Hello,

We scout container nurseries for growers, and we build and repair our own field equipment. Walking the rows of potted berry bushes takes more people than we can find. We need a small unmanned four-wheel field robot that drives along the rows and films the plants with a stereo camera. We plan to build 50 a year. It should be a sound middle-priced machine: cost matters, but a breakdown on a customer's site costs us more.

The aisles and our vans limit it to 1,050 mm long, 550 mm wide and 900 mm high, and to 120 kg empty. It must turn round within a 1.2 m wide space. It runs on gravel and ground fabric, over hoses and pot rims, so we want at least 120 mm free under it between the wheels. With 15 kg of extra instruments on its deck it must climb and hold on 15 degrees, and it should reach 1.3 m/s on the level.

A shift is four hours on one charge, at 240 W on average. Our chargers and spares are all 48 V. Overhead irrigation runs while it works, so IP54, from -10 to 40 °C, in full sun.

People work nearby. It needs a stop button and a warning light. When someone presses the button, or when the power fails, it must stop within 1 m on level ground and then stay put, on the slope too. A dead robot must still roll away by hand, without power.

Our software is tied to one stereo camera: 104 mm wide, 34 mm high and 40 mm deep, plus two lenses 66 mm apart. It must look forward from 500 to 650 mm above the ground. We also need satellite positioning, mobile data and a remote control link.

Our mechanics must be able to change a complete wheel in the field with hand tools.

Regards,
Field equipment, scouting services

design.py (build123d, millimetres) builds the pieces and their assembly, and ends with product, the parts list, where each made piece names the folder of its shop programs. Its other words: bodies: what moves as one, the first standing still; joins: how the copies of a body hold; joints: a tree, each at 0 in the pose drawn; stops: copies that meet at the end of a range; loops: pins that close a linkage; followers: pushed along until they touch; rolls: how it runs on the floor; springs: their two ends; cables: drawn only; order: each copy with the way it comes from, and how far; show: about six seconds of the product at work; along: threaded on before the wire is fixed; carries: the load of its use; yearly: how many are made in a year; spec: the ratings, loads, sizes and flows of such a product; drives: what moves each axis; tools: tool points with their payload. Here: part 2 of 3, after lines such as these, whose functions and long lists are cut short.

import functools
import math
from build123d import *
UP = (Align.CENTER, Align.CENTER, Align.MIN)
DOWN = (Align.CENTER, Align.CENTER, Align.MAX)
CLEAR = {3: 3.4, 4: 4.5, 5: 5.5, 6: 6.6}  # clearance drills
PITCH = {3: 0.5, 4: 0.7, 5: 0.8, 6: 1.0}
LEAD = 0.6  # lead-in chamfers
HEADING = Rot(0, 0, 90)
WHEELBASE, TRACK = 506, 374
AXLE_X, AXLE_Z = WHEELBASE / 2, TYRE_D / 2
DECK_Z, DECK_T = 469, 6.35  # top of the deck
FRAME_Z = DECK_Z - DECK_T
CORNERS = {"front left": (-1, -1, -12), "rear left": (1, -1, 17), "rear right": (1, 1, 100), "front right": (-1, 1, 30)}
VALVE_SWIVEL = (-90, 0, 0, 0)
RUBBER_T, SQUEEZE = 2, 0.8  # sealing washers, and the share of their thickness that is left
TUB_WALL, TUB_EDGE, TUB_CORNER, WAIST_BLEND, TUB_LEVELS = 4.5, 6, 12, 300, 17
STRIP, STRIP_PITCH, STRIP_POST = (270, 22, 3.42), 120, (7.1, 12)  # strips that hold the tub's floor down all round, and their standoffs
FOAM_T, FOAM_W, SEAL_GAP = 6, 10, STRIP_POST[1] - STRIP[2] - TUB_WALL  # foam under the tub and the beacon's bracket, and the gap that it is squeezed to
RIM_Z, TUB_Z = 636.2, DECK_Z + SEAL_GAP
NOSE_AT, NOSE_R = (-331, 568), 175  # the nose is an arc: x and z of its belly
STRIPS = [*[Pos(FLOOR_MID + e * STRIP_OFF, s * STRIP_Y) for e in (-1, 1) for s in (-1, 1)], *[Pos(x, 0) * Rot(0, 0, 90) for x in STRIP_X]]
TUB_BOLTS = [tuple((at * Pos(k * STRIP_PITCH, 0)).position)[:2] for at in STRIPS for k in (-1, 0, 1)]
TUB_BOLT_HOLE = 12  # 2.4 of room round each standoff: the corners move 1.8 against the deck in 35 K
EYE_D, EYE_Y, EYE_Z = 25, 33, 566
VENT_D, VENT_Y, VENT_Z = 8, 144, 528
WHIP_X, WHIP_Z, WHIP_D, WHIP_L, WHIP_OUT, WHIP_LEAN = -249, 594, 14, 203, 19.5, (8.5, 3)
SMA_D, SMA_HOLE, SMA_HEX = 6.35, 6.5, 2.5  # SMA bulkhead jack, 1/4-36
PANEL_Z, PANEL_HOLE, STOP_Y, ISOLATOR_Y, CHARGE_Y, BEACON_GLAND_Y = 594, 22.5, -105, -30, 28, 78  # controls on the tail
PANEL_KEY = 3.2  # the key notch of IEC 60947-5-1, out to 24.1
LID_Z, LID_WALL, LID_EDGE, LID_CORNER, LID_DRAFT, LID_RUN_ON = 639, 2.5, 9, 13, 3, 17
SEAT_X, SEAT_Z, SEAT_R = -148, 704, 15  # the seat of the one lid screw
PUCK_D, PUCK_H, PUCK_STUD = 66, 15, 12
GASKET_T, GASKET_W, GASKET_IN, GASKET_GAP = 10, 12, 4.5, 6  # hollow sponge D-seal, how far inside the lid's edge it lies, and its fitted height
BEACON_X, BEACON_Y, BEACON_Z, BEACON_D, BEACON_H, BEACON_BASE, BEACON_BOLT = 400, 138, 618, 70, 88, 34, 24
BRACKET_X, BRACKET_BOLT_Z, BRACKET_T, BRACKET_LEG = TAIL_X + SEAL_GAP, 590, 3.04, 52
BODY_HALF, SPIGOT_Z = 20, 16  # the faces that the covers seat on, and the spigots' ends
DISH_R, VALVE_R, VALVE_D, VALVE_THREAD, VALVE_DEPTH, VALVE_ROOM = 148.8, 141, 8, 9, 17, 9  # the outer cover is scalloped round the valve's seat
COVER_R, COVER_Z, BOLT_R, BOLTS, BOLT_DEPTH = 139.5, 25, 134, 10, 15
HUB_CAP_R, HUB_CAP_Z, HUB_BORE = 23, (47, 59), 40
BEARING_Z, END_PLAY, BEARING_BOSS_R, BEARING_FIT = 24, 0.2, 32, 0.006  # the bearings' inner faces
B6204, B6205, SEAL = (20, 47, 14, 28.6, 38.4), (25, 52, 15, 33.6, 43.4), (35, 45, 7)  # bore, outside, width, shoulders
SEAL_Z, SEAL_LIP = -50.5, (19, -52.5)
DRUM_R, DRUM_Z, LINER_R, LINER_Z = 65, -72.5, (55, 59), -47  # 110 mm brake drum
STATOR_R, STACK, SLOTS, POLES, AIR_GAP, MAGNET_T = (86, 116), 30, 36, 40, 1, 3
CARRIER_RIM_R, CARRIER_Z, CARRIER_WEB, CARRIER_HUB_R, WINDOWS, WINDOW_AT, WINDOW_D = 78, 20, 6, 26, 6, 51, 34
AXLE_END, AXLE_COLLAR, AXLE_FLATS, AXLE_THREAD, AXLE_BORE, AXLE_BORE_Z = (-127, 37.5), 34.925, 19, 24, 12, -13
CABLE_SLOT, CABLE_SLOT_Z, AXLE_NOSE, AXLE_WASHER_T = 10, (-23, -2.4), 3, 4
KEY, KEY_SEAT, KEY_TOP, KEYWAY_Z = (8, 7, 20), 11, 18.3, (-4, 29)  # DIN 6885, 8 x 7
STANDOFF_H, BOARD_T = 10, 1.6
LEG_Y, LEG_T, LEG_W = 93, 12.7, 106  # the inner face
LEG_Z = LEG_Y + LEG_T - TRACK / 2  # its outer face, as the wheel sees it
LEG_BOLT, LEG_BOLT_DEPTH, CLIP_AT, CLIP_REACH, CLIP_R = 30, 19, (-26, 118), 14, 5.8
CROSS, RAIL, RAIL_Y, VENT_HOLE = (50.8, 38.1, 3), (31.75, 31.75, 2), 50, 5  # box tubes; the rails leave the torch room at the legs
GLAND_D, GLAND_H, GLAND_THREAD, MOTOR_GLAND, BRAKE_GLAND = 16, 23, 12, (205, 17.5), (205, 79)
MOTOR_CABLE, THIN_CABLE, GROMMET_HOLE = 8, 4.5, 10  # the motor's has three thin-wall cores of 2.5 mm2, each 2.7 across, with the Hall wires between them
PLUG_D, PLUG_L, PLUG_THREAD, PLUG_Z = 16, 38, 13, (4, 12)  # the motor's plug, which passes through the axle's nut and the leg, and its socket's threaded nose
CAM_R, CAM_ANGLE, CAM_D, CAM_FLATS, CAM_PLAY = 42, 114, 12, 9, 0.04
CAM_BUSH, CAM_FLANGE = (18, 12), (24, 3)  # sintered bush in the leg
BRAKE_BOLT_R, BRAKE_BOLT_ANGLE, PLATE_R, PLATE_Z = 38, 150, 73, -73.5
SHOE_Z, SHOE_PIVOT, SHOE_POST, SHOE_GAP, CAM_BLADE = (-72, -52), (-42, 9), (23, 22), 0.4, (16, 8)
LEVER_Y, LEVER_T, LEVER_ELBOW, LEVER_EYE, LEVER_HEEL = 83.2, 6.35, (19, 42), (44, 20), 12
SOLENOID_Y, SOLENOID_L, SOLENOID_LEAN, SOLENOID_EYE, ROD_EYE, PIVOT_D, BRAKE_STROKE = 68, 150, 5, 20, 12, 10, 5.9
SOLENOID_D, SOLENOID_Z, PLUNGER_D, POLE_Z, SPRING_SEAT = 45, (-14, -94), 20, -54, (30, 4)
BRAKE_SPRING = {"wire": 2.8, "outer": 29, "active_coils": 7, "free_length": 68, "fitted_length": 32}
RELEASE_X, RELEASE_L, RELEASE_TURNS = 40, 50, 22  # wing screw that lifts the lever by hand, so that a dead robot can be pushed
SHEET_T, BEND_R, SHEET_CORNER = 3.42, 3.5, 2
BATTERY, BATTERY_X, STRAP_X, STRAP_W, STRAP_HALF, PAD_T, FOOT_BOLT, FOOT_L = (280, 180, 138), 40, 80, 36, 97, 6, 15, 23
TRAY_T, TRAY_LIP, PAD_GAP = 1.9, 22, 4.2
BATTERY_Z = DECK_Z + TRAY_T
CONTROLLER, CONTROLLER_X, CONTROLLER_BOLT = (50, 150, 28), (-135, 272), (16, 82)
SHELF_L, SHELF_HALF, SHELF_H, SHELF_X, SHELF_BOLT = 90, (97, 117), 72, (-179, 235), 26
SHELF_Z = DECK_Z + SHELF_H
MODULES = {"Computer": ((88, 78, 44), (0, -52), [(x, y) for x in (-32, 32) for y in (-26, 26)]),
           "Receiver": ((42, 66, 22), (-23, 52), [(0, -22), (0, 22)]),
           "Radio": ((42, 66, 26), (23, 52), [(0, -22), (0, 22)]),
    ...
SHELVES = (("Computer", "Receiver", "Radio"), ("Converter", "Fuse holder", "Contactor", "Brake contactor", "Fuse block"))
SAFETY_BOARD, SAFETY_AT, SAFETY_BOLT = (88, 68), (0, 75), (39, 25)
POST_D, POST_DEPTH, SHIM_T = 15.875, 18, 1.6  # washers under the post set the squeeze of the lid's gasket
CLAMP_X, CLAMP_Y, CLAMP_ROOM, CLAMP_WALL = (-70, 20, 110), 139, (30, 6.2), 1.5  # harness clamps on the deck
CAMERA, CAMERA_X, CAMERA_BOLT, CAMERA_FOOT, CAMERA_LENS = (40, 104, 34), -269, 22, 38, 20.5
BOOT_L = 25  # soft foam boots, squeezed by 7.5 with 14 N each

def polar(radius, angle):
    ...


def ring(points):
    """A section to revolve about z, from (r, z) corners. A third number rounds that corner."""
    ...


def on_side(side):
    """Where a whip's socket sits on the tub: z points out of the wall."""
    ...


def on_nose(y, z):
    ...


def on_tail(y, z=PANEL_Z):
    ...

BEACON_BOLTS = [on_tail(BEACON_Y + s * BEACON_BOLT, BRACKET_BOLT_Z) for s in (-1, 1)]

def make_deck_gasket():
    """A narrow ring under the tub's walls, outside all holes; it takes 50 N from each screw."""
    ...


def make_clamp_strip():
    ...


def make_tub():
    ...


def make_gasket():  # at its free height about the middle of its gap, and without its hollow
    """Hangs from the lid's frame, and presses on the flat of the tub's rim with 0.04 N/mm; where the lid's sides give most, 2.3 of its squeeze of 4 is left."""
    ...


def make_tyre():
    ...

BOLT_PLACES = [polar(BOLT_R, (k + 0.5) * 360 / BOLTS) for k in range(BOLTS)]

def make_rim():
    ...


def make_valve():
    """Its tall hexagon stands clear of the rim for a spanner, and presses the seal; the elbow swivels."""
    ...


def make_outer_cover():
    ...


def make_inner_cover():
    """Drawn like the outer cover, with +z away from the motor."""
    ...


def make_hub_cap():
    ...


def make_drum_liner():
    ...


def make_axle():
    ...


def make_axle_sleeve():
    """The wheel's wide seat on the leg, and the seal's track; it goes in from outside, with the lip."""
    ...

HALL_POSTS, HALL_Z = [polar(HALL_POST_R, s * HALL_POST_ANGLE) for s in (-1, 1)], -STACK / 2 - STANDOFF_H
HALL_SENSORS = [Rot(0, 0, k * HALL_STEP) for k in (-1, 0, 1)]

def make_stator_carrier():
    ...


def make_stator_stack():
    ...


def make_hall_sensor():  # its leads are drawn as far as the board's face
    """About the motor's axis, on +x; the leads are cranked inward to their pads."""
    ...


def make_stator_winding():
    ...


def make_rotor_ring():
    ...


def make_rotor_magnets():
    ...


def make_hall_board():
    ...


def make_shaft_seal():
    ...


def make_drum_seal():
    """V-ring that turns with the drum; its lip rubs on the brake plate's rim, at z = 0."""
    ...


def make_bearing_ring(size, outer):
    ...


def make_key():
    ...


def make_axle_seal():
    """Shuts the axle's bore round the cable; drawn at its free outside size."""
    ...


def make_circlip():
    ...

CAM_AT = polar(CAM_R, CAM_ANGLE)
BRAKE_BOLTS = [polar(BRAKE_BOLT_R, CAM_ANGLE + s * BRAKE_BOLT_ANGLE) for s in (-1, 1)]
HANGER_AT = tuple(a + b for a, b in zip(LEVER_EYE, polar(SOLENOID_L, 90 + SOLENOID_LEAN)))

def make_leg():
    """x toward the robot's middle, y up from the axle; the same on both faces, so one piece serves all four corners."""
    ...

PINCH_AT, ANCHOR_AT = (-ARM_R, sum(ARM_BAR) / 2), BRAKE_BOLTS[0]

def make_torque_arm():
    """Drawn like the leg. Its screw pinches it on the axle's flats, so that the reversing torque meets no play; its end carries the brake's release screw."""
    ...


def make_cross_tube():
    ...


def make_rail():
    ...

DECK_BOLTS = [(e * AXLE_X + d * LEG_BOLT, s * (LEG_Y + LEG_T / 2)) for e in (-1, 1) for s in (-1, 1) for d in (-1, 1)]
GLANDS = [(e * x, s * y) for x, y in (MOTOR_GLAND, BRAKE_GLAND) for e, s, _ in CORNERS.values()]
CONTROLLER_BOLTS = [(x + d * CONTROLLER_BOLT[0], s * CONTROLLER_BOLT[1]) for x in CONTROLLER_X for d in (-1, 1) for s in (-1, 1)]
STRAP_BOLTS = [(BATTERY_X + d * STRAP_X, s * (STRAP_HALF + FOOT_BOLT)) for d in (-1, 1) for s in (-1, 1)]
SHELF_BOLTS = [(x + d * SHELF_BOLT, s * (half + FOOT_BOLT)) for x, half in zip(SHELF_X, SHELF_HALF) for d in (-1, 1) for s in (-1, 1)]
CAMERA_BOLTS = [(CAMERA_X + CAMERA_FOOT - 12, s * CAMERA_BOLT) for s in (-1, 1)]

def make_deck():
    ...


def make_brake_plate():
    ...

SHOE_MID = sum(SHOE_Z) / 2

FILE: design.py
def make_brake_shoe():
    """The shoe on +y, about its own middle plane; the other is the same, turned over."""
    lining, wide = LINER_R[0] - SHOE_GAP, SHOE_Z[1] - SHOE_Z[0]
    with BuildPart() as shoe:
        with BuildSketch():
            Circle(lining)
            Polygon((0, 0), polar(120, 32), (0, 120), polar(120, 148), align=None, mode=Mode.INTERSECT)
            Circle(lining - 4)
            Circle(lining - 11, mode=Mode.SUBTRACT)
            with Locations((CAM_R - 1, CAM_BLADE[1] / 2)):  # the toe that the cam lifts
                Rectangle(CAM_BLADE[0] + 2, 7, align=(Align.CENTER, Align.MIN))
            with Locations((0, CAM_BLADE[1] / 2)):
                Rectangle(200, 100, align=(Align.CENTER, Align.MIN), mode=Mode.INTERSECT)
            with Locations(SHOE_PIVOT):
                Circle(7.5)
                Circle(4.05, mode=Mode.SUBTRACT)
        extrude(amount=wide / 2, both=True)
        for s in (-1, 1):  # lugs with a hole for each return spring
            with BuildSketch():
                with Locations((s * SHOE_POST[0], SHOE_POST[1] + 8)):
                    RectangleRounded(9, 23, 3)
                with Locations((s * SHOE_POST[0], SHOE_POST[1])):
                    Circle(1.5, mode=Mode.SUBTRACT)
            extrude(amount=1.5, both=True)
    return shoe.part


def make_shoe_spring():
    """Along y, its hooks through the lugs of both shoes."""
    hook = 3.4
    centre = SHOE_POST[1] - 0.45 - hook
    with BuildPart() as spring:
        Cylinder(3.5, 2 * (centre - hook + 0.3), rotation=(90, 0, 0))
        with Locations(*[Location((0, s * centre, 0), (0, 90, 0)) for s in (-1, 1)]):
            Torus(hook, 0.6)
    return spring.part


LEVER_Z = LEVER_Y - TRACK / 2
CAM_STUD = 11


def make_brake_cam():
    with BuildPart() as cam:
        with Locations((0, 0, LEVER_Z + LEVER_T)):
            Cylinder((CAM_D - CAM_PLAY) / 2, PLATE_Z - LEVER_Z - LEVER_T + 0.1, align=UP)
        with BuildSketch(Plane.XY.offset(LEVER_Z + LEVER_T)):
            Circle((CAM_D - CAM_PLAY) / 2)
            Rectangle(CAM_FLATS, CAM_FLATS, mode=Mode.INTERSECT)
        extrude(amount=0.3 - LEVER_T)
        with Locations((0, 0, LEVER_Z + 0.3)):
            Cylinder(6 / 2, CAM_STUD, align=DOWN)
        with Locations((0, 0, PLATE_Z + 0.1)):
            Cylinder(CAM_BLADE[0] / 2, 1.2, align=UP)
            with Locations((0, 0, 1.2)):
                Box(*CAM_BLADE, SHOE_Z[1] - PLATE_Z - 1.3, align=UP)
    return cam.part


def make_brake_lever():
    """Drawn like the leg, about the cam."""
    elbow, eye = [(x - CAM_AT[0], y - CAM_AT[1]) for x, y in (LEVER_ELBOW, LEVER_EYE)]
    with BuildPart() as lever:
        with BuildSketch() as outline:
            for a, b in (((0, 0), elbow), (elbow, eye)):
                with Locations(Location(((a[0] + b[0]) / 2, (a[1] + b[1]) / 2), math.degrees(math.atan2(b[1] - a[1], b[0] - a[0])))):
                    SlotCenterToCenter(math.dist(a, b), 14)
            Circle(CAM_D)
            with Locations(eye):
                with Locations((0, -LEVER_HEEL)):  # the eye, with a heel that the release screw lifts
                    RectangleRounded(18, LEVER_HEEL + 9, 4, align=(Align.CENTER, Align.MIN))
                Circle(6 / 2, mode=Mode.SUBTRACT)
        extrude(amount=LEVER_T / 2, both=True)
        with BuildSketch():
            RectangleRounded(CAM_FLATS + 0.3, CAM_FLATS + 0.3, 0.5, rotation=CAM_ANGLE)
        extrude(amount=LEVER_T, both=True, mode=Mode.SUBTRACT)
    return lever.part


def pivot_section(length, seat_y):
    """A sleeve for one of the solenoid's eyes, with a collar that reaches its seat on leg or lever."""
    return [(PIVOT_D / 2 - 0.3, length), (PIVOT_D / 2 - 0.05, length - LEAD), (PIVOT_D / 2 - 0.05, 0), (7.5, 0), (7.5, SOLENOID_Y + length / 2 - seat_y)]


TOP_PIVOT_L, ROD_PIVOT_L = SOLENOID_EYE + 0.4, ROD_EYE + 0.4
TOP_PIVOT, ROD_PIVOT = pivot_section(TOP_PIVOT_L, LEG_Y), pivot_section(ROD_PIVOT_L, LEVER_Y)


def pivot(section):
    with BuildPart() as sleeve:
        revolve(ring([(CLEAR[6] / 2, section[0][1]), *section, (CLEAR[6] / 2, section[-1][1])]), Axis.Z)
    return sleeve.part


def make_top_pivot():
    return pivot(TOP_PIVOT)


def make_rod_pivot():
    return pivot(ROD_PIVOT)


# The bought solenoid hangs from its rear pin (along y, at the origin); it is drawn pulled in, with the brake off
SPRING_Z = SOLENOID_Z[1] - BRAKE_SPRING["fitted_length"]
PLUNGER_END, PLUNGER_TAP, EYE_BOLT_L, EYE_BOLT_THREAD = SPRING_Z - SPRING_SEAT[1], 26, 40, 28


def make_solenoid_case():
    with BuildPart() as body:
        with Locations((0, 0, SOLENOID_Z[0])):
            Cylinder(SOLENOID_D / 2, SOLENOID_Z[0] - SOLENOID_Z[1], align=DOWN)
        fillet(body.edges().filter_by(GeomType.CIRCLE), 2)
        Box(SOLENOID_EYE, SOLENOID_EYE, -SOLENOID_Z[0], align=DOWN)
        Cylinder(SOLENOID_EYE / 2, SOLENOID_EYE, rotation=(90, 0, 0))
        Cylinder(PIVOT_D / 2 + 0.05, SOLENOID_EYE, rotation=(90, 0, 0), mode=Mode.SUBTRACT)
        with Locations((0, 0, SOLENOID_Z[1])):  # the wiper's collar centres the spring
            Cylinder(PLUNGER_D / 2 + 1.4, 4, align=DOWN)
        with Locations((0, 0, POLE_Z)):
            Cylinder(PLUNGER_D / 2 + 0.1, SOLENOID_L, align=DOWN, mode=Mode.SUBTRACT)
    return body.part


def make_solenoid_plunger():
    with BuildPart() as plunger:
        with BuildSketch(Plane.XY.offset(PLUNGER_END)):  # the spring's seat, with spanner flats
            Circle(SPRING_SEAT[0] / 2)
            Rectangle(SPRING_SEAT[0], 27, mode=Mode.INTERSECT)
        extrude(amount=SPRING_SEAT[1])
        with Locations((0, 0, PLUNGER_END)):
            Cylinder(PLUNGER_D / 2, POLE_Z - PLUNGER_END, align=UP)
            Cylinder(10 / 2, PLUNGER_TAP, align=UP, mode=Mode.SUBTRACT)
    return plunger.part


def make_brake_spring():
    with BuildPart() as spring:
        Cylinder(BRAKE_SPRING["outer"] / 2, BRAKE_SPRING["fitted_length"], align=UP)
        Cylinder(BRAKE_SPRING["outer"] / 2 - BRAKE_SPRING["wire"], BRAKE_SPRING["fitted_length"], align=UP, mode=Mode.SUBTRACT)
    return spring.part


def make_eye_bolt():
    """DIN 444, about its eye. It is screwed out of the plunger, by 8 at most, to take up the lever's play and the linings' wear."""
    with BuildPart() as bolt:
        Cylinder(PIVOT_D, ROD_EYE, rotation=(90, 0, 0))
        Cylinder(10 / 2, EYE_BOLT_L, align=UP)
        Cylinder(PIVOT_D / 2, ROD_EYE, rotation=(90, 0, 0), mode=Mode.SUBTRACT)
    return bolt.part


def make_wing_screw():
    """DIN 316, M6."""
    with BuildPart() as bolt:
        Cylinder(6 / 2, RELEASE_L, align=DOWN)
        chamfer(bolt.edges().group_by(Axis.Z)[0], LEAD)
        Cone(13 / 2, 11 / 2, 8, align=UP)
        for s in (-1, 1):
            with BuildSketch(Plane.XZ):
                with Locations((s * 11, 11.5)):
                    Circle(5.5)
                Polygon(*[(s * x, z) for x, z in ((4, 1.6), (13.8, 6.8), (6.5, 14.6), (1.4, 7.2))][::s], align=None)
            extrude(amount=1.5, both=True)
    return bolt.part


# ---------------------------------------------------------------- Bent sheet
# Each is a path in x and z along the middle of the sheet, a width in y, and holes (x, y, z, diameter, along)
T2, B2 = SHEET_T / 2, BRACKET_T / 2
THICKNESS = {"beacon bracket": BRACKET_T, "battery tray": TRAY_T}  # the others are SHEET_T


def hat(half, high):
    side = [(half + FOOT_L, T2), (half - T2, T2), (half - T2, high - T2)]
    return [(-x, z) for x, z in side] + side[::-1]


def shelf(end):
    """Its x lies along the robot's y, and its y along -x."""
    spots = [(x + dx, y + dy, CLEAR[4]) for name in SHELVES[end] for _, (x, y), holes in [MODULES[name]] for dx, dy in holes]
    spots += [(x, y, 3) for x, y in SAFETY_BOLTS] if end else [(SEAT_X - SHELF_X[0], 0, CLEAR[6])]
    feet = [(s * (SHELF_HALF[end] + FOOT_BOLT), d * SHELF_BOLT, T2, CLEAR[4], "z") for s in (-1, 1) for d in (-1, 1)]
    return hat(SHELF_HALF[end], SHELF_H), SHELF_L, feet + [(y, -x, SHELF_H - T2, d, "z") for x, y, d in spots]


SAFETY_BOLTS = [(SAFETY_AT[0] + d * SAFETY_BOLT[0], SAFETY_AT[1] + s * SAFETY_BOLT[1]) for d in (-1, 1) for s in (-1, 1)]
TRAY_HALF = BATTERY[0] / 2 + BEND_R + TRAY_T / 2
BENT = {"front shelf": shelf(0), "rear shelf": shelf(1),
        "battery strap": (hat(STRAP_HALF, BATTERY[2] + PAD_GAP + SHEET_T), STRAP_W, [(s * (STRAP_HALF + FOOT_BOLT), 0, T2, CLEAR[4], "z") for s in (-1, 1)]),
        "battery tray": ([(-TRAY_HALF, TRAY_LIP), (-TRAY_HALF, TRAY_T / 2), (TRAY_HALF, TRAY_T / 2), (TRAY_HALF, TRAY_LIP)], 2 * (STRAP_HALF + FOOT_L),
                         [(x - BATTERY_X, y, TRAY_T / 2, CLEAR[4], "z") for x, y in STRAP_BOLTS]),
        "camera bracket": ([(CAMERA_FOOT, T2), (T2, T2), (T2, EYE_Z - DECK_Z + CAMERA[2] / 2)], CAMERA[1],
                           [*[(x - CAMERA_X, y, T2, CLEAR[4], "z") for x, y in CAMERA_BOLTS], *[(T2, s * CAMERA_BOLT, EYE_Z - DECK_Z, CLEAR[4], "x") for s in (-1, 1)]]),
        "beacon bracket": ([(BEACON_X - BRACKET_X + BEACON_D / 2, -B2), (B2, -B2), (B2, -BRACKET_LEG)], BEACON_D,
                           [(BEACON_X - BRACKET_X, 0, -B2, GROMMET_HOLE, "z"), *[(BEACON_X - BRACKET_X, s * BEACON_BOLT, -B2, CLEAR[4], "z") for s in (-1, 1)],
                            *[(B2, at.origin.Y - BEACON_Y, at.origin.Z - BEACON_Z, CLEAR[6], "x") for at in BEACON_BOLTS]])}


def bent(name):
    (path, width, holes), thick = BENT[name], THICKNESS.get(name, SHEET_T)
    with BuildPart() as sheet:
        with BuildSketch(Plane.XZ):
            with BuildLine():
                FilletPolyline(*path, radius=BEND_R + thick / 2)
            trace(line_width=thick)
        extrude(amount=width / 2, both=True)
        fillet([sheet.edges().sort_by_distance((x, s * width / 2, z)).filter_by(lambda e: abs(e.length - thick) < 0.01)[0] for x, z in (path[0], path[-1]) for s in (-1, 1)], SHEET_CORNER)
        for x, y, z, d, along in holes:
            with Locations((x, y, z)):
                Cylinder(d / 2, 2 * thick, rotation=(0, 90 * (along == "x"), 0), mode=Mode.SUBTRACT)
    return sheet.part


def make_front_shelf():
    return bent("front shelf")


def make_rear_shelf():
    return bent("rear shelf")


def make_battery_strap():
    return bent("battery strap")


def make_battery_tray():
    return bent("battery tray")


def make_camera_bracket():
    return bent("camera bracket")


def make_beacon_bracket():
    return bent("beacon bracket")


def make_bracket_gasket():
    with BuildPart() as gasket:
        with BuildSketch():
            RectangleRounded(BEACON_D, 42, 3)
            with GridLocations(2 * BEACON_BOLT, 0, 2, 1):
                Circle(TUB_BOLT_HOLE / 2 - 0.5, mode=Mode.SUBTRACT)
        extrude(amount=FOAM_T)
    return gasket.part


def make_battery_pad():
    with BuildPart() as pad:
        with BuildSketch():
            RectangleRounded(STRAP_W - 4, BATTERY[1] - 20, 3)
        extrude(amount=PAD_T)
    return pad.part


POST_L = SEAT_Z - LID_WALL - SHELF_Z - SHIM_T


def make_lid_post():
    with BuildPart() as bar:
        Cylinder(POST_D / 2, POST_L, align=UP)
        chamfer(bar.edges().filter_by(GeomType.CIRCLE), LEAD)
        Cylinder(6 / 2, POST_DEPTH, align=UP, mode=Mode.SUBTRACT)
        with Locations((0, 0, POST_L)):
            Cylinder(6 / 2, POST_DEPTH, align=DOWN, mode=Mode.SUBTRACT)
    return bar.part


BUSH_L = SEAL_GAP + TUB_WALL
BUSH = [(4.5, -BUSH_L), (5, 0.5 - BUSH_L), (5, 0), (10.5, 0), (10.5, 2)]
LID_SEAL_T = 3
LID_NECK = LID_WALL + SQUEEZE * LID_SEAL_T  # seats on the post, and so sets the squeeze of the washer's seal
LID_WASHER = [(4.5, -LID_NECK), (5, 0.5 - LID_NECK), (5, 0), (12, 0), (12, 0.6), (6, 2)]


def make_tub_bush():  # takes the beacon screw's load off the plastic and sets the gasket's squeeze
    with BuildPart() as bush:
        revolve(ring([(CLEAR[6] / 2, BUSH[0][1]), *BUSH, (CLEAR[6] / 2, BUSH[-1][1])]), Axis.Z)
    return bush.part


def make_lid_washer():
    with BuildPart() as washer:
        revolve(ring([(CLEAR[6] / 2, LID_WASHER[0][1]), *LID_WASHER, (CLEAR[6] / 2, LID_WASHER[-1][1])]), Axis.Z)
    return washer.part


def make_safety_board():
    with BuildPart() as board:
        with BuildSketch():
            Rectangle(*SAFETY_BOARD)
            with GridLocations(2 * SAFETY_BOLT[0], 2 * SAFETY_BOLT[1], 2, 2):
                Circle(3.2 / 2, mode=Mode.SUBTRACT)
        extrude(amount=BOARD_T)
    return board.part


# ---------------------------------------------------------------- Bought units
SOCKET_W, SOCKET_H = 11, 7
# Sockets and terminal studs on the top of each unit
SOCKETS = {"Battery": {"plus": (120, -34), "minus": (120, -66), "charge": (120, 28)},
           "Motor controller": {name: (18, y) for name, y in {"left": -58, "plus": -36, "minus": -18, "enable": 0, "can in": 18, "can out": 36, "right": 58}.items()},
           "Computer": {"camera": (-35, -22), "receiver": (-35, 0), "radio": (-35, 22), "can": (35, -22), "board": (35, 0)},
           "Receiver": {"usb": (0, -22), "antenna": (0, 20)},
           "Radio": {"usb": (0, -22), "left": (0, 0), "right": (0, 22)},
           "Converter": {"in": (-28, 0), "out": (28, 0)},
           "Fuse holder": {"in": (-26, 0), "out": (26, 0)},
           "Fuse block": {name: (14 * k - 35, y) for y, row in ((-9, ("front left", "minus", "live", "switched", "converter", "rear enable")),
                                                                (9, ("rear left", "front enable", "front right", "rear right", "pack", "charger"))) for k, name in enumerate(row)},
           **{name: {"in": (9, -9), "out": (-9, -9), "coil": (0, 10)} for name in ("Contactor", "Brake contactor")}}


def case(size, sockets, taps=(), fins=0, corner=4):
    with BuildPart() as unit:
        with BuildSketch():
            RectangleRounded(size[0], size[1], corner)
        extrude(amount=size[2])
        if fins:
            with Locations((0, 0, size[2])):
                with GridLocations(6, 0, fins, 1):
                    Box(3, size[1], 12, mode=Mode.SUBTRACT)
        with Locations(*[(x, y, size[2]) for x, y in sockets.values()]):
            Box(SOCKET_W, SOCKET_W, SOCKET_H, align=UP)
        if taps:
            with Locations(*taps):
                Cylinder(4 / 2, 9, align=UP, mode=Mode.SUBTRACT)
    return unit.part


def make_module(name):
    size, _, taps = MODULES[name]
    return case(size, SOCKETS[name], taps, fins=9 * (name == "Computer"), corner=9 if "coil" in SOCKETS[name] else 4)


def make_battery():
    return case(BATTERY, SOCKETS["Battery"], corner=8)


def make_motor_controller():
    housing = case(CONTROLLER, SOCKETS["Motor controller"])
    with BuildPart() as controller:
        add(housing)
        with BuildSketch():
            RectangleRounded(CONTROLLER[0], 2 * CONTROLLER_BOLT[1] + 12, 4)
            with GridLocations(2 * CONTROLLER_BOLT[0], 2 * CONTROLLER_BOLT[1], 2, 2):
                Circle(CLEAR[4] / 2, mode=Mode.SUBTRACT)
        extrude(amount=4)
    return controller.part


ELBOW_H, ELBOW_L = 15, 22


def make_controller_plug():
    """Right-angle plug on a motor lead, about the top of its controller; the lead leaves toward -x."""
    with BuildPart() as elbow:
        Box(PLUG_D, PLUG_D, ELBOW_H + 7, align=UP)
        fillet(elbow.edges().filter_by(Axis.Z), 2)
        with Locations(Location((0, 0, ELBOW_H), (0, -90, 0))):
            Cylinder(5.5, ELBOW_L, align=UP)
        Box(SOCKET_W - 0.04, SOCKET_W - 0.04, SOCKET_H, align=UP, mode=Mode.SUBTRACT)
    return elbow.part


def make_camera():
    """Looks along +z from its back face; x lies across."""
    with BuildPart() as camera:
        with BuildSketch():
            RectangleRounded(CAMERA[1], CAMERA[2], 8)
        extrude(amount=CAMERA[0])
        with Locations(*[(s * EYE_Y, 0, CAMERA[0]) for s in (-1, 1)]):
            Cylinder(EYE_D / 2 - 1.5, CAMERA_LENS, align=UP)
            with Locations((0, 0, CAMERA_LENS)):
                Cylinder(EYE_D / 2 - 3, 3, align=DOWN, mode=Mode.SUBTRACT)
        with Locations(*[(s * CAMERA_BOLT, 0, 0) for s in (-1, 1)]):
            Cylinder(4 / 2, 9, align=UP, mode=Mode.SUBTRACT)
    return camera.part


def make_camera_window():
    with BuildPart() as glass:
        Cylinder(EYE_D / 2 - 3, 2, align=UP)
    return glass.part


def make_lens_seal():
    """At its free length, back from the tub's wall."""
    with BuildPart() as seal:
        Cylinder(EYE_D / 2 + 4, BOOT_L, align=DOWN)
        Cylinder(EYE_D / 2 - 1.5, BOOT_L, align=DOWN, mode=Mode.SUBTRACT)
    return seal.part


def make_puck():
    with BuildPart() as puck:
        revolve(ring([(2, -14), (PUCK_STUD / 2, -14), (PUCK_STUD / 2, 0), (PUCK_D / 2 - 2, 0), (PUCK_D / 2 - 2, 1.5), (PUCK_D / 2, 1.5), (PUCK_D / 2, PUCK_H - 1, 3), (0, PUCK_H), (0, -6), (2, -6)]), Axis.Z)
    return puck.part


def make_antenna_socket():
    with BuildPart() as socket:
        with BuildSketch():
            RegularPolygon(5, 6, major_radius=False)
        extrude(amount=SMA_HEX)
        with Locations((0, 0, -1)):
            Cylinder(SMA_D / 2, 20)
    return socket.part


def make_whip():  # its friction knuckle is drawn solid
    """Screws on along z; the whip is set upright at its knuckle and stands along x."""
    tilt = math.degrees(math.asin(on_side(1).z_dir.Z))
    with BuildPart() as whip:
        with Locations((0, 0, SMA_HEX)):
            Cylinder(5.5, WHIP_OUT - SMA_HEX, align=UP)
            Cylinder(SMA_D / 2, 7, align=UP, mode=Mode.SUBTRACT)
        with Locations(Location((0, 0, WHIP_OUT), (0, 90 - tilt, 0))):
            add(revolve(ring([(0, -7), (5.8, -7, 2), (5.8, 9), (WHIP_D / 2 + 0.5, 11), (WHIP_D / 2 + 0.5, 30), (WHIP_D / 2, 32), (WHIP_D / 2, WHIP_L, 4), (0, WHIP_L)]), Axis.Z, mode=Mode.PRIVATE))
    return whip.part


def make_beacon_base():
    with BuildPart() as base:
        revolve(ring([(10, 0), (BEACON_D / 2 - 1, 0), (BEACON_D / 2 - 1, BEACON_BASE), (BEACON_D / 2 - 4, BEACON_BASE), (BEACON_D / 2 - 4, BEACON_BASE + 8),
                      (10, BEACON_BASE + 8), (10, BEACON_BASE + 40), (0, BEACON_BASE + 40), (0, 8), (10, 8)]), Axis.Z)
        with Locations(*[(0, s * BEACON_BOLT, 0) for s in (-1, 1)]):
            Cylinder(4 / 2, 9, align=UP, mode=Mode.SUBTRACT)  # moulded-in brass inserts
    return base.part


def make_beacon_lens():
    r = BEACON_D / 2
    flutes = [p for z in range(16, BEACON_H - 18, 8) for p in ((r - 1.5, z), (r - 0.5, z + 4))]
    with BuildPart() as lens:
        revolve(ring([(r - 4, 0), (r + 1, 0), (r + 1, 9), (r - 1.5, 11), *flutes, (r - 1.5, BEACON_H - 14), (r + 2, BEACON_H - 12), (r + 2, BEACON_H - 2, 3), (0, BEACON_H), (0, BEACON_H - 3), (r - 4, BEACON_H - 5)]), Axis.Z)
    return lens.part


def make_motor_socket():
    with BuildPart() as socket:
        with BuildSketch():
            RegularPolygon(19 / 2, 6, major_radius=False)
        extrude(amount=PLUG_Z[0])
        Cylinder(GLAND_D / 2, GLAND_THREAD, align=DOWN)
        Cylinder(PLUG_THREAD / 2, PLUG_Z[1], align=UP)
    return socket.part


def make_motor_plug():
    """About the socket's origin: a coupling ring, and the body that is moulded on the motor's cable."""
    mouth, floor, end = PLUG_Z[0] + 1, PLUG_Z[1], PLUG_Z[0] + PLUG_L
    with BuildPart() as plug_body:
        revolve(ring([(0, floor), (PLUG_THREAD / 2, floor), (PLUG_THREAD / 2, mouth), (PLUG_D / 2, mouth), (PLUG_D / 2, floor + 5), (7, floor + 5), (7, end - 10), (4.5, end), (0, end)]), Axis.Z)
    return plug_body.part


def make_harness_clamp():  # its snap lid is drawn shut and in one with it
    """The cables run along x."""
    with BuildPart() as clamp:
        with BuildSketch(Plane.YZ):
            Rectangle(CLAMP_ROOM[0] + 2 * CLAMP_WALL, CLAMP_ROOM[1] + 2 * CLAMP_WALL, align=(Align.CENTER, Align.MIN))
            with Locations((0, CLAMP_WALL)):
                Rectangle(*CLAMP_ROOM, align=(Align.CENTER, Align.MIN), mode=Mode.SUBTRACT)
        extrude(amount=8, both=True)
    return clamp.part


def make_gland():
    with BuildPart() as gland:
        with BuildSketch():
            RegularPolygon(19 / 2, 6, major_radius=False)
        extrude(amount=5.5)
        revolve(ring([(0, -GLAND_THREAD), (GLAND_D / 2, -GLAND_THREAD), (GLAND_D / 2, 8), (9.4, 8), (9.4, GLAND_H, 4), (0, GLAND_H)]), Axis.Z)
        with Locations((0, 0, GLAND_H - 9)):
            Cylinder(4.5, 2 * GLAND_H, align=DOWN, mode=Mode.SUBTRACT)
            Cylinder(THIN_CABLE / 2, 9, align=UP, mode=Mode.SUBTRACT)  # the seal, drawn shut on the cable
    return gland.part


def make_grommet():
    r, hole, low, lip = THIN_CABLE / 2, GROMMET_HOLE / 2, -BRACKET_T, 2
    with BuildPart() as grommet:
        revolve(ring([(r, lip), (hole + lip, lip, 1), (hole + lip, 0), (hole, 0), (hole, low), (hole + lip, low), (hole + lip, low - lip, 1), (r, low - lip)]), Axis.Z)
    return grommet.part


def make_vent():
    with BuildPart() as vent:
        revolve(ring([(1.5, -11), (VENT_D / 2, -11), (VENT_D / 2, 0), (5.5, 0), (5.5, 1.5, 1), (0, 1.5), (0, 0.7), (1.5, 0.7)]), Axis.Z)
    return vent.part


def make_cable_clip():
    """P-clip: the screw on z, the cable along y."""
    with BuildPart() as clip:
        with BuildSketch(Plane.XZ):
            with Locations((-CLIP_REACH, CLIP_R)):
                Circle(CLIP_R)
            with Locations((-4, 0.8)):
                Rectangle(20, 1.6)
            with Locations((-CLIP_REACH, CLIP_R)):
                Circle(CLIP_R - 1.5, mode=Mode.SUBTRACT)
        extrude(amount=6, both=True)
        Cylinder(CLEAR[5] / 2, 4, mode=Mode.SUBTRACT)
    return clip.part


# Panel units: the collar seats on z = 0, with an M22 x 1.5 body through the wall
PANEL_THREAD, PANEL_SEAL_T = 13, 1
PANEL_BARB = [(r, -PANEL_THREAD - z) for r, z in ((0, 0), (8, 0), (8, 4), (8.5, 4), (7.5, 7), (0, 7))]  # the contact block snaps over it


def panel_lug():
    """Lies in the hole's key notch, so that the unit can't turn."""
    with BuildPart() as lug:
        with Locations((0, 22 / 2, -PANEL_SEAL_T)):
            Cylinder(PANEL_KEY / 2 - 0.15, 3, align=DOWN)
    return lug.part


def panel_body(collar, deep):
    lug = panel_lug()
    with BuildPart() as body:
        Cylinder(29.5 / 2, collar, align=UP)
        fillet(body.edges().group_by(Axis.Z)[-1], 1.2)
        Cylinder(22 / 2, deep, align=DOWN)
        revolve(ring(PANEL_BARB), Axis.Z)
        add(lug)
    return body.part


STOP_COLLAR, STOP_HEAD, STOP_RISE, STOP_STEM, STOP_NUT, STOP_DEEP, STOP_BLOCK = (29.5, 11), (40, 19), 39, 9.02, (29, 6), 47, (10, 38)
STOP_PANEL = 2  # the wall that the nut is drawn for; it takes 5 at most


def make_stop_body():
    lug = panel_lug()
    with BuildPart() as body:
        Cylinder(STOP_COLLAR[0] / 2, STOP_COLLAR[1], align=UP)
        fillet(body.edges().group_by(Axis.Z)[-1], 1.2)
        Cylinder(22 / 2, PANEL_THREAD, align=DOWN)
        add(lug)
        with Locations((0, 0, STOP_COLLAR[1])):
            Cylinder(STOP_STEM + 0.15, 12, mode=Mode.SUBTRACT)  # the head's stem slides here
    return body.part


def make_stop_head():
    d, high = STOP_HEAD
    with BuildPart() as head:
        with Locations((0, 0, STOP_RISE)):
            Cylinder(d / 2, high, align=DOWN)
        fillet(head.edges().group_by(Axis.Z)[-1], high / 2)
        fillet(head.edges().group_by(Axis.Z)[0], 1.5)
        with Locations((0, 0, STOP_COLLAR[1] - 0.8)):
            Cylinder(STOP_STEM, STOP_RISE - STOP_COLLAR[1] - 2, align=UP)
        with BuildSketch(Plane.XY.offset(STOP_RISE)):  # arrows that show the way to turn
            for a in (0, 120, 240):
                SlotArc(CenterArc((0, 0), 0.19 * d, a, 60), 0.035 * d)
                with Locations(Location(polar(0.19 * d, a), a + 30)):
                    RegularPolygon(0.07 * d, 3)
        extrude(amount=-0.7, mode=Mode.SUBTRACT)
    return head.part


def make_stop_nut():
    d, high = STOP_NUT
    with BuildPart() as nut:
        with Locations((0, 0, -STOP_PANEL - high / 2)):
            Cylinder(d / 2, high)
            with PolarLocations(d / 2, 12):
                Cylinder(0.05 * d, high, mode=Mode.SUBTRACT)
            Cylinder(22 / 2, high, mode=Mode.SUBTRACT)
    return nut.part


def make_stop_contacts():
    wide, long = STOP_BLOCK
    with BuildPart() as contacts:
        with Locations((0, 0, -PANEL_THREAD)):
            Box(STOP_COLLAR[0], STOP_COLLAR[0], 6, align=DOWN)  # coupling on the body's end
        fillet(contacts.edges().filter_by(Axis.Z), 2)
        with Locations((0, 0, -STOP_DEEP)):
            with GridLocations(wide, 0, 2, 1):
                Box(wide - 0.3, long, STOP_DEEP - PANEL_THREAD - 6, align=UP)
            with GridLocations(wide, long, 2, 2), Locations((0, 0, 8)):
                Box(4.5, 12, 4.5, mode=Mode.SUBTRACT)  # the wire goes in at the block's end
            with GridLocations(wide, long - 10, 2, 2):
                Cylinder(3.25, 6, mode=Mode.SUBTRACT)
                with Locations((0, 0, 1)):
                    Cylinder(2.75, 2.4, align=UP)  # terminal screw, sunk
                    Box(5.5, 1, 1.6, mode=Mode.SUBTRACT)
    return contacts.part


def make_isolator_knob():
    body = panel_body(6, PANEL_THREAD)
    with BuildPart() as knob:
        add(body)
        with BuildSketch(Plane.XY.offset(6)):
            SlotOverall(40, 11, rotation=90)
        extrude(amount=18)
    return knob.part


def make_isolator_contacts():
    with BuildPart() as block:
        with Locations((0, 0, -PANEL_THREAD)):
            Box(40, 40, 30, align=DOWN)
        fillet(block.edges().filter_by(Axis.Z), 2)
        revolve(ring(PANEL_BARB), Axis.Z, mode=Mode.SUBTRACT)
    return block.part


def make_charge_socket():
    body = panel_body(4, 24)
    with BuildPart() as socket:
        add(body)
        with Locations((0, 0, 4)):
            Cylinder(12.5, 12, align=UP)  # its screw cap
    return socket.part


# ---------------------------------------------------------------- Standard parts
HEX_KEY = {3: 2.5, 4: 3, 5: 4, 6: 5}


def screw(d, length, head, key):
    top = max(z for _, z in head)
    with BuildPart() as bolt:
        revolve(ring([(0, -length), (0.38 * d, -length), (d / 2, 0.12 * d - length), *head, (0, top)]), Axis.Z)
        with BuildSketch(Plane.XY.offset(top)):
            RegularPolygon(key / 2, 6, major_radius=False)
        extrude(amount=-0.4 * d, mode=Mode.SUBTRACT)
    return bolt.part


def make_cap_screw(d, length):
    r = {3: 5.5, 4: 7, 5: 8.5, 6: 10}[d] / 2
    return screw(d, length, [(d / 2, 0), (r, 0), (r, 0.9 * d), (r - 0.08 * d, d)], HEX_KEY[d])


def make_button_screw(length):
    return screw(6, length, [(3, 0), (5.25, 0), (5.25, 0.5), (4.7, 1.4), (3.7, 2.5), (2.5, 3.3)], 4)


def make_countersunk_screw(length):
    return screw(6, length, [(3, -3.72), (6.72, 0)], 4)


def make_nut(d, flats, high, collar=0, flange=0):
    with BuildPart() as nut:
        with BuildSketch():
            RegularPolygon(flats / 2, 6, major_radius=False)
        extrude(amount=high)
        corner = 0.08 * flats
        revolve(ring([(0, 0), (flats / 2, 0), (0.58 * flats, corner * 0.6), (0.58 * flats, high - corner * 0.6), (flats / 2, high), (0, high)]), Axis.Z, mode=Mode.INTERSECT)
        if collar:
            Cylinder(0.45 * flats, high + collar, align=UP)
        if flange:
            revolve(ring([(0, 0), (flange / 2, 0), (flange / 2, 1.1), (flats / 2, 2), (0, 2)]), Axis.Z)
        Cylinder(d / 2, high + collar, align=UP, mode=Mode.SUBTRACT)
    return nut.part


def make_washer(bore, outside, thick):
    with BuildPart() as washer:
        Cylinder(outside / 2, thick, align=UP)
        Cylinder(bore / 2, thick, align=UP, mode=Mode.SUBTRACT)
    return washer.part


def make_sealing_washer(bore, outside, thick):
    """At its free thickness; it is squeezed between z = 0 and the flange above."""
    with BuildPart() as washer:
        with BuildSketch(Plane.XY.offset(SQUEEZE * thick)):
            Circle(outside / 2)
            Circle(bore / 2, mode=Mode.SUBTRACT)
        extrude(amount=-thick)
    return washer.part


def make_cam_bush():
    (outside, length), (flange, thick) = CAM_BUSH, CAM_FLANGE
    with BuildPart() as bush:
        revolve(ring([(CAM_D / 2, thick - length), (outside / 2, thick - length), (outside / 2, 0), (flange / 2, 0), (flange / 2, thick), (CAM_D / 2, thick)]), Axis.Z)
        rims = bush.edges().filter_by(GeomType.CIRCLE).group_by(Axis.Z)
        chamfer(rims[0] + rims[-1], 0.4)
    return bush.part


def make_standoff():
    with BuildPart() as standoff:
        with BuildSketch():
            RegularPolygon(5.5 / 2, 6, major_radius=False)
        extrude(amount=STANDOFF_H)
        Cylinder(3 / 2, 6, align=DOWN)
        with Locations((0, 0, STANDOFF_H)):
            Cylinder(3 / 2, 7, align=DOWN, mode=Mode.SUBTRACT)
    return standoff.part


# ---------------------------------------------------------------- Where things stand
def facing(point, way, across=None):
    return Plane(tuple(point), x_dir=across, z_dir=way).location


def turned(v):
    """A point or direction of the robot, as it stands."""
    return [round(c, 4) for c in (HEADING * Pos(*v)).position]


def on_leg(corner, at, y):
    end, side, _ = corner
    return end * (AXLE_X - at[0]), side * y, AXLE_Z + at[1]


def like_leg(corner, at, y):
    return facing(on_leg(corner, at, y), (0, corner[0], 0), (-corner[0], 0, 0))


def inward(corner, at, y):
    return facing(on_leg(corner, at, y), (0, -corner[1], 0), (-corner[0], 0, 0))


def brake_place(corner):
    across, up = polar(1, CAM_ANGLE)
    return facing(on_leg(corner, (0, 0), TRACK / 2), (0, corner[1], 0), (-corner[0] * across, 0, up))


def solenoid_place(corner):
    across, up = polar(1, SOLENOID_LEAN)
    return facing(on_leg(corner, HANGER_AT, SOLENOID_Y), (corner[0] * up, 0, across), (-corner[0] * across, 0, up))


def module_place(name):
    x, y = MODULES[name][1]
    return Pos(SHELF_X[name in SHELVES[1]] + x, y, SHELF_Z)


ALL = list(CORNERS.values())
OVER = Rot(180, 0, 0)
HUBS = [facing(on_leg(c, (0, 0), TRACK / 2), (0, c[1], 0), (1, 0, 0)) for c in ALL]
WHEELS = [hub * Rot(0, 0, -c[1] * c[2]) for hub, c in zip(HUBS, ALL)]
BRAKES, SOLENOIDS = [brake_place(c) for c in ALL], [solenoid_place(c) for c in ALL]
PIVOTS, PIVOT_ENDS = [[inward(c, at, SOLENOID_Y + s * length / 2) for at, length in ((HANGER_AT, TOP_PIVOT_L), (LEVER_EYE, ROD_PIVOT_L)) for c in ALL] for s in (1, -1)]
ARM_Y, NUT_Y = LEG_Y - LEG_T / 2, LEG_Y - LEG_T  # the torque arm's middle and its inner face
RELEASE_AT = (RELEASE_X, LEVER_EYE[1] - LEVER_HEEL - RELEASE_TURNS * PITCH[6] - RELEASE_L)
VALVES = [at * Pos(VALVE_R, 0, BODY_HALF) for at in WHEELS]
CONTROLLER_PLUGS = [Pos(CONTROLLER_X[end > 0], 0, DECK_Z + CONTROLLER[2]) * Pos(*SOCKETS["Motor controller"]["left" if side < 0 else "right"]) for end, side, _ in ALL]
SAFETY_Z = SHELF_Z + STANDOFF_H
CAMERA_AT = facing((CAMERA_X, 0, EYE_Z), (-1, 0, 0), (0, 1, 0))
BEACON_AT = Pos(BEACON_X, BEACON_Y, BEACON_Z)

PANEL = [on_tail(y).location for y in (STOP_Y, ISOLATOR_Y, CHARGE_Y, BEACON_GLAND_Y)]
WHIPS, VENTS = [on_side(s).location for s in (-1, 1)], [on_nose(s * VENT_Y, VENT_Z).location for s in (-1, 1)]
BEHIND = Pos(0, 0, -TUB_WALL) * OVER  # the wall's inner face, looking in
SEALS = {"Lid seal": (10.2, 22, LID_SEAL_T), "Puck seal": (PUCK_STUD, 60, LID_SEAL_T), "Socket seal": (6.4, 11, RUBBER_T), "Vent seal": (8.2, 11, RUBBER_T),
         "Valve seal": (8.2, 13, RUBBER_T), "Gland seal": (16.2, 22, RUBBER_T), "Panel seal": (22.3, 30, PANEL_SEAL_T)}  # bore, outside, thickness
ON_SEAL, ON_LID_SEAL, ON_PANEL_SEAL = [Pos(0, 0, SQUEEZE * SEALS[name][2]) for name in ("Gland seal", "Lid seal", "Panel seal")]
FLOOR_Z = TUB_Z + TUB_WALL
CLAMPS = [Pos(x, s * CLAMP_Y, DECK_Z) for s in (-1, 1) for x in CLAMP_X]
ON_BRACKET = [at.location * Pos(0, 0, SEAL_GAP + BRACKET_T) for at in BEACON_BOLTS]
LID_SCREW = Pos(SEAT_X, 0, SEAT_Z + LID_WASHER[-1][1]) * ON_LID_SEAL
DECK_GLANDS = [Pos(x, y, FRAME_Z) * OVER for x, y in GLANDS]
WASHER_T, RING_T = 1.6, 1
MODULE_BOLTS = {name: [module_place(name) * Pos(x, y, -SHEET_T) * OVER for x, y in taps] for name, (_, _, taps) in MODULES.items()}
M4_SCREWS = {"controllers": [Pos(x, y, DECK_Z + 4) for x, y in CONTROLLER_BOLTS],
             "front shelf": [Pos(x, y, DECK_Z + SHEET_T) for x, y in SHELF_BOLTS[:4]],
             "rear shelf": [Pos(x, y, DECK_Z + SHEET_T) for x, y in SHELF_BOLTS[4:]],
             "beacon": [BEACON_AT * Pos(0, s * BEACON_BOLT, -BRACKET_T) * OVER for s in (-1, 1)],
             "camera": [CAMERA_AT * Pos(s * CAMERA_BOLT, 0, -SHEET_T) * OVER for s in (-1, 1)], **MODULE_BOLTS}

if __name__ == "__main__":
    tyre, rim, valve, outer_cover, inner_cover, hub_cap, liner = make_tyre(), make_rim(), make_valve(), make_outer_cover(), make_inner_cover(), make_hub_cap(), make_drum_liner()
    axle, carrier, stack, winding, rotor, magnets = make_axle(), make_stator_carrier(), make_stator_stack(), make_stator_winding(), make_rotor_ring(), make_rotor_magnets()
    hall, seal, drum_seal, key, circlip, standoff = make_hall_board(), make_shaft_seal(), make_drum_seal(), make_key(), make_circlip(), make_standoff()
    small_in, small_out, large_in, large_out = [make_bearing_ring(size, outer) for size in (B6204, B6205) for outer in (False, True)]
    leg, cross_tube, rail, torque_arm, clip, gland = make_leg(), make_cross_tube(), make_rail(), make_torque_arm(), make_cable_clip(), make_gland()
    brake_plate, shoe, spring, cam, lever = make_brake_plate(), make_brake_shoe(), make_shoe_spring(), make_brake_cam(), make_brake_lever()
    solenoid, plunger, brake_spring, eye_bolt, wing_screw = make_solenoid_case(), make_solenoid_plunger(), make_brake_spring(), make_eye_bolt(), make_wing_screw()
    top_pivot, rod_pivot, cam_bush, sleeve, sensor, strip = make_top_pivot(), make_rod_pivot(), make_cam_bush(), make_axle_sleeve(), make_hall_sensor(), make_clamp_strip()
    strap, pad, controller, bush, clinch, clamp = make_battery_strap(), make_battery_pad(), make_motor_controller(), make_tub_bush(), make_washer(4, *STRIP_POST), make_harness_clamp()
    axle_seal, motor_socket, motor_plug, controller_plug = make_axle_seal(), make_motor_socket(), make_motor_plug(), make_controller_plug()
    window, lens_seal, socket, whip, vent = make_camera_window(), make_lens_seal(), make_antenna_socket(), make_whip(), make_vent()
    m3x6, m4x8, m4x10, m4x12, m4x16, m5x14 = [make_cap_screw(*size) for size in ((3, 6), (4, 8), (4, 10), (4, 12), (4, 16), (5, 14))]
    m6x20, m6x25, m6x30, m6x35, m6x45 = [make_cap_screw(6, length) for length in (20, 25, 30, 35, 45)]
    button, countersunk = make_button_screw(16), make_countersunk_screw(20)
    axle_nut, cam_nut, jam_nut, m6_nut = make_nut(AXLE_THREAD, 36, 12), make_nut(6, 10, 7, 2.1, 14.2), make_nut(10, 16, 5), make_nut(6, 10, 5.2)
    sma_nut, vent_nut, panel_nut = make_nut(SMA_D, 10, 2.5), make_nut(VENT_D, 13, 4), make_nut(22, 27, 6)
    sealing_ring, shim, m6_washer, axle_washer = make_washer(6.2, 10, RING_T), make_washer(6.4, 18, SHIM_T), make_washer(6.4, 12, WASHER_T), make_washer(25, 44, AXLE_WASHER_T)
    seals = {name: make_sealing_washer(*size) for name, size in SEALS.items()}
    across = Rot(0, 0, 90)
    assembly = Compound(children=[
        *[like_leg(c, (0, 0), LEG_Y + LEG_T / 2) * leg for c in ALL],  # Leg
        *[Pos(e * AXLE_X, 0, FRAME_Z - CROSS[1] / 2) * across * cross_tube for e in (-1, 1)],  # Cross tube
        *[Pos(0, s * RAIL_Y, FRAME_Z - RAIL[1] / 2) * rail for s in (-1, 1)],  # Rail
        Pos(0, 0, FRAME_Z) * make_deck(),  # Deck-1
        *[Pos(x, y, DECK_Z) * countersunk for x, y in DECK_BOLTS],  # Deck screw, thread lock
        *[at * seals["Gland seal"] for at in DECK_GLANDS + PANEL[3:]],  # Gland seal
        *[at * ON_SEAL * motor_socket for at in DECK_GLANDS[:4]],  # Motor socket
        *[at * ON_SEAL * motor_plug for at in DECK_GLANDS[:4]],  # Motor plug
        *[at * ON_SEAL * gland for at in DECK_GLANDS[4:] + PANEL[3:]],  # Cable gland
        *[at * tyre for at in WHEELS],  # Tyre
        *[at * rim for at in WHEELS],  # Rim
        *[at * seals["Valve seal"] for at in VALVES],  # Valve seal
        *[at * ON_SEAL * Rot(0, 0, swivel) * valve for at, swivel in zip(VALVES, VALVE_SWIVEL)],  # Valve
        *[at * rotor for at in WHEELS],  # Motor rotor
        *[at * magnets for at in WHEELS],  # Rotor magnets
        *[at * outer_cover for at in WHEELS],  # Outer cover
        *[at * OVER * inner_cover for at in WHEELS],  # Inner cover
        *[at * side * Pos(x, y, COVER_Z) * m5x14 for at in WHEELS for side in (Pos(), OVER) for x, y in BOLT_PLACES],  # Cover screw, thread lock
        *[at * Pos(0, 0, HUB_CAP_Z[0]) * hub_cap for at in WHEELS],  # Hub cap
        *[at * Pos(0, 0, DRUM_Z) * liner for at in WHEELS],  # Drum liner
        *[at * Pos(0, 0, SEAL_Z) * seal for at in WHEELS],  # Shaft seal
        *[at * Pos(0, 0, DRUM_Z + 4) * drum_seal for at in WHEELS],  # Drum seal
        *[at * Pos(0, 0, BEARING_Z) * small_out for at in WHEELS],  # Outboard bearing outer ring
        *[at * Pos(0, 0, BEARING_Z) * small_in for at in HUBS],  # Outboard bearing inner ring
        *[at * OVER * Pos(0, 0, BEARING_Z) * large_out for at in WHEELS],  # Inboard bearing outer ring
        *[at * OVER * Pos(0, 0, BEARING_Z) * large_in for at in HUBS],  # Inboard bearing inner ring
        *[at * axle for at in HUBS],  # Axle
        *[at * Pos(0, 0, LEG_Z) * sleeve for at in HUBS],  # Axle sleeve
        *[at * Pos(0, 0, AXLE_END[0] + 1) * axle_seal for at in HUBS],  # Axle seal
        *[at * Pos(-KEY_SEAT, 0, 0) * key for at in HUBS],  # Key
        *[at * carrier for at in HUBS],  # Stator carrier
        *[at * Pos(0, 0, CARRIER_Z) * across * circlip for at in HUBS],  # Circlip
        *[at * stack for at in HUBS],  # Motor stator
        *[at * winding for at in HUBS],  # Stator winding
        *[at * turn * sensor for at in HUBS for turn in HALL_SENSORS],  # Hall sensor
        *[at * Pos(x, y, -STACK / 2) * OVER * standoff for at in HUBS for x, y in HALL_POSTS],  # Standoff
        *[at * Pos(0, 0, HALL_Z - BOARD_T) * hall for at in HUBS],  # Hall sensor board
        *[at * Pos(x, y, HALL_Z - BOARD_T) * OVER * m3x6 for at in HUBS for x, y in HALL_POSTS],  # Board screw, thread lock
        *[like_leg(c, (0, 0), ARM_Y) * torque_arm for c in ALL],  # Torque arm
        *[inward(c, ANCHOR_AT, NUT_Y - WASHER_T) * m6x35 for c in ALL],  # Anchor screw, thread lock
        *[facing(on_leg(c, PINCH_AT, ARM_Y), (c[0], 0, 0)) * m6x35 for c in ALL],  # Pinch screw, thread lock
        *[inward(c, (0, 0), NUT_Y) * axle_washer for c in ALL],  # Axle washer
        *[inward(c, (0, 0), NUT_Y - AXLE_WASHER_T) * axle_nut for c in ALL],  # Axle nut, thread lock
        *[inward(c, CLIP_AT, LEG_Y) * clip for c in ALL],  # Cable clip
        *[inward(c, CLIP_AT, LEG_Y - 1.6) * m5x14 for c in ALL],  # Clip screw, thread lock
        *[inward(c, CAM_AT, LEG_Y) * cam_bush for c in ALL],  # Cam bush
        *[inward(c, BRAKE_BOLTS[1], LEG_Y) * m6x20 for c in ALL],  # Plate screw, thread lock
        *[at * brake_plate for at in BRAKES],  # Brake plate
        *[at * Pos(0, 0, SHOE_MID) * side * shoe for at in BRAKES for side in (Pos(), OVER)],  # Brake shoe
        *[at * Pos(s * SHOE_POST[0], 0, SHOE_MID) * spring for at in BRAKES for s in (-1, 1)],  # Shoe spring
        *[at * Pos(CAM_R, 0, 0) * cam for at in BRAKES],  # Brake cam
        *[like_leg(c, CAM_AT, LEVER_Y + LEVER_T / 2) * lever for c in ALL],  # Brake lever
        *[inward(c, CAM_AT, LEVER_Y) * cam_nut for c in ALL],  # Cam nut
        *[at * solenoid for at in SOLENOIDS],  # Solenoid case
        *[at * plunger for at in SOLENOIDS],  # Solenoid plunger
        *[at * Pos(0, 0, SPRING_Z) * brake_spring for at in SOLENOIDS],  # Brake spring
        *[at * Pos(0, 0, PLUNGER_END) * OVER * jam_nut for at in SOLENOIDS],  # Jam nut
        *[at * Pos(0, 0, -SOLENOID_L) * eye_bolt for at in SOLENOIDS],  # Eye bolt
        *[facing(on_leg(c, RELEASE_AT, ARM_Y), (0, 0, -1), (1, 0, 0)) * wing_screw for c in ALL],  # Release screw, locking patch
        *[at * top_pivot for at in PIVOTS[:4]],  # Top pivot
        *[at * rod_pivot for at in PIVOTS[4:]],  # Rod pivot
        *[at * m6_washer for at in PIVOT_ENDS + [inward(c, ANCHOR_AT, NUT_Y) for c in ALL]],  # Washer
        *[at * Pos(0, 0, WASHER_T) * m6x45 for at in PIVOT_ENDS[:4]],  # Top pivot screw, thread lock
        *[at * Pos(0, 0, WASHER_T) * m6x30 for at in PIVOT_ENDS[4:]],  # Rod pivot screw, thread lock
        Pos(0, 0, DECK_Z) * make_deck_gasket(),  # Deck gasket-1
        Pos() * make_tub(),  # Tub-1
        *[Pos(0, 0, FLOOR_Z) * at * strip for at in STRIPS],  # Clamp strip
        *[Pos(x, y, DECK_Z + STRIP_POST[1]) * OVER * clinch for x, y in TUB_BOLTS],  # Clinch standoff
        *[Pos(x, y, FRAME_Z) * OVER * m4x16 for x, y in TUB_BOLTS],  # Tub screw, thread lock
        *[at * clamp for at in CLAMPS],  # Harness clamp
        Pos(BATTERY_X, 0, DECK_Z) * make_battery_tray(),  # Battery tray-1
        Pos(BATTERY_X, 0, BATTERY_Z) * make_battery(),  # Battery-1
        *[Pos(BATTERY_X + d * STRAP_X, 0, BATTERY_Z) * across * strap for d in (-1, 1)],  # Battery strap
        *[Pos(BATTERY_X + d * STRAP_X, 0, BATTERY_Z + BATTERY[2] + PAD_GAP - PAD_T) * pad for d in (-1, 1)],  # Battery pad
        *[Pos(x, y, BATTERY_Z + SHEET_T) * m4x12 for x, y in STRAP_BOLTS],  # Strap screw, thread lock
        *[Pos(x, 0, DECK_Z) * controller for x in CONTROLLER_X],  # Motor controller
        *[at * controller_plug for at in CONTROLLER_PLUGS],  # Controller plug
        Pos(SHELF_X[0], 0, DECK_Z) * across * make_front_shelf(),  # Front shelf-1
        Pos(SHELF_X[1], 0, DECK_Z) * across * make_rear_shelf(),  # Rear shelf-1
        module_place("Computer") * make_module("Computer"),  # Computer-1
        module_place("Receiver") * make_module("Receiver"),  # Receiver-1
        module_place("Radio") * make_module("Radio"),  # Radio-1
        module_place("Converter") * make_module("Converter"),  # Converter-1
        module_place("Fuse holder") * make_module("Fuse holder"),  # Fuse holder-1
        module_place("Contactor") * make_module("Contactor"),  # Contactor-1
        module_place("Brake contactor") * make_module("Brake contactor"),  # Brake contactor-1
        module_place("Fuse block") * make_module("Fuse block"),  # Fuse block-1
        *[Pos(SHELF_X[1] + x, y, SHELF_Z) * standoff for x, y in SAFETY_BOLTS],  # Standoff
        Pos(SHELF_X[1] + SAFETY_AT[0], SAFETY_AT[1], SAFETY_Z) * make_safety_board(),  # Safety board-1
        *[Pos(SHELF_X[1] + x, y, SAFETY_Z + BOARD_T) * m3x6 for x, y in SAFETY_BOLTS],  # Board screw, thread lock
        *[at * m4x10 for places in M4_SCREWS.values() for at in places],  # Unit screw, thread lock
        *[Pos(SEAT_X, 0, z) * shim for z in (SHELF_Z, SHELF_Z - SHEET_T - SHIM_T)],  # Large washer
        Pos(SEAT_X, 0, SHELF_Z + SHIM_T) * make_lid_post(),  # Lid post-1
        Pos(SEAT_X, 0, SHELF_Z - SHEET_T - SHIM_T) * OVER * button,  # Post screw, thread lock-1
        Pos(CAMERA_X, 0, DECK_Z) * make_camera_bracket(),  # Camera bracket-1
        *[Pos(x, y, DECK_Z + SHEET_T) * m4x8 for x, y in CAMERA_BOLTS],  # Foot screw, thread lock
        CAMERA_AT * make_camera(),  # Stereo camera-1
        *[CAMERA_AT * Pos(s * EYE_Y, 0, CAMERA[0] + CAMERA_LENS - 3) * window for s in (-1, 1)],  # Camera window
        *[CAMERA_AT * Pos(s * EYE_Y, 0, CAMERA_X - NOSE_AT[0] - TUB_WALL) * lens_seal for s in (-1, 1)],  # Lens seal
        *[at * seals["Vent seal"] for at in VENTS],  # Vent seal
        *[at * ON_SEAL * vent for at in VENTS],  # Vent plug
        *[at * BEHIND * Pos(0, 0, 0.1) * vent_nut for at in VENTS],  # Vent nut
        *[at * seals["Socket seal"] for at in WHIPS],  # Socket seal
        *[at * ON_SEAL * socket for at in WHIPS],  # Antenna socket
        *[at * BEHIND * sma_nut for at in WHIPS],  # Antenna nut
        *[at * ON_SEAL * Rot(0, 0, -s * lean) * whip for at, s, lean in zip(WHIPS, (-1, 1), WHIP_LEAN)],  # Whip antenna
        *[at * seals["Panel seal"] for at in PANEL[:3]],  # Panel seal
        PANEL[0] * ON_PANEL_SEAL * make_stop_body(),  # Emergency stop body-1
        PANEL[0] * ON_PANEL_SEAL * make_stop_head(),  # Emergency stop head-1
        PANEL[0] * Pos(0, 0, STOP_PANEL - TUB_WALL) * make_stop_nut(),  # Emergency stop nut-1
        PANEL[0] * ON_PANEL_SEAL * make_stop_contacts(),  # Emergency stop contacts-1
        PANEL[1] * ON_PANEL_SEAL * make_isolator_knob(),  # Isolator knob-1
        PANEL[1] * ON_PANEL_SEAL * make_isolator_contacts(),  # Isolator contacts-1
        PANEL[2] * ON_PANEL_SEAL * make_charge_socket(),  # Charge socket-1
        *[at * BEHIND * panel_nut for at in PANEL[1:3]],  # Panel nut
        PANEL[3] * BEHIND * make_nut(GLAND_D, 22, 5),  # Gland nut-1
        on_tail(BEACON_Y, BRACKET_BOLT_Z).location * make_bracket_gasket(),  # Bracket gasket-1
        Pos(BRACKET_X, BEACON_Y, BEACON_Z) * make_beacon_bracket(),  # Beacon bracket-1
        *[at * sealing_ring for at in ON_BRACKET + [LID_SCREW]],  # Sealing ring
        *[at * Pos(0, 0, RING_T) * m6x25 for at in ON_BRACKET],  # Bracket screw, thread lock
        *[at.location * BEHIND * bush for at in BEACON_BOLTS],  # Tub bush
        *[at.location * BEHIND * Pos(0, 0, BUSH[-1][1]) * m6_nut for at in BEACON_BOLTS],  # Bracket nut
        BEACON_AT * make_grommet(),  # Grommet-1
        BEACON_AT * make_beacon_base(),  # Beacon base-1
        BEACON_AT * Pos(0, 0, BEACON_BASE) * make_beacon_lens(),  # Beacon lens-1
        Pos(0, 0, RIM_Z + (GASKET_GAP + GASKET_T) / 2) * make_gasket(),  # Lid gasket-1
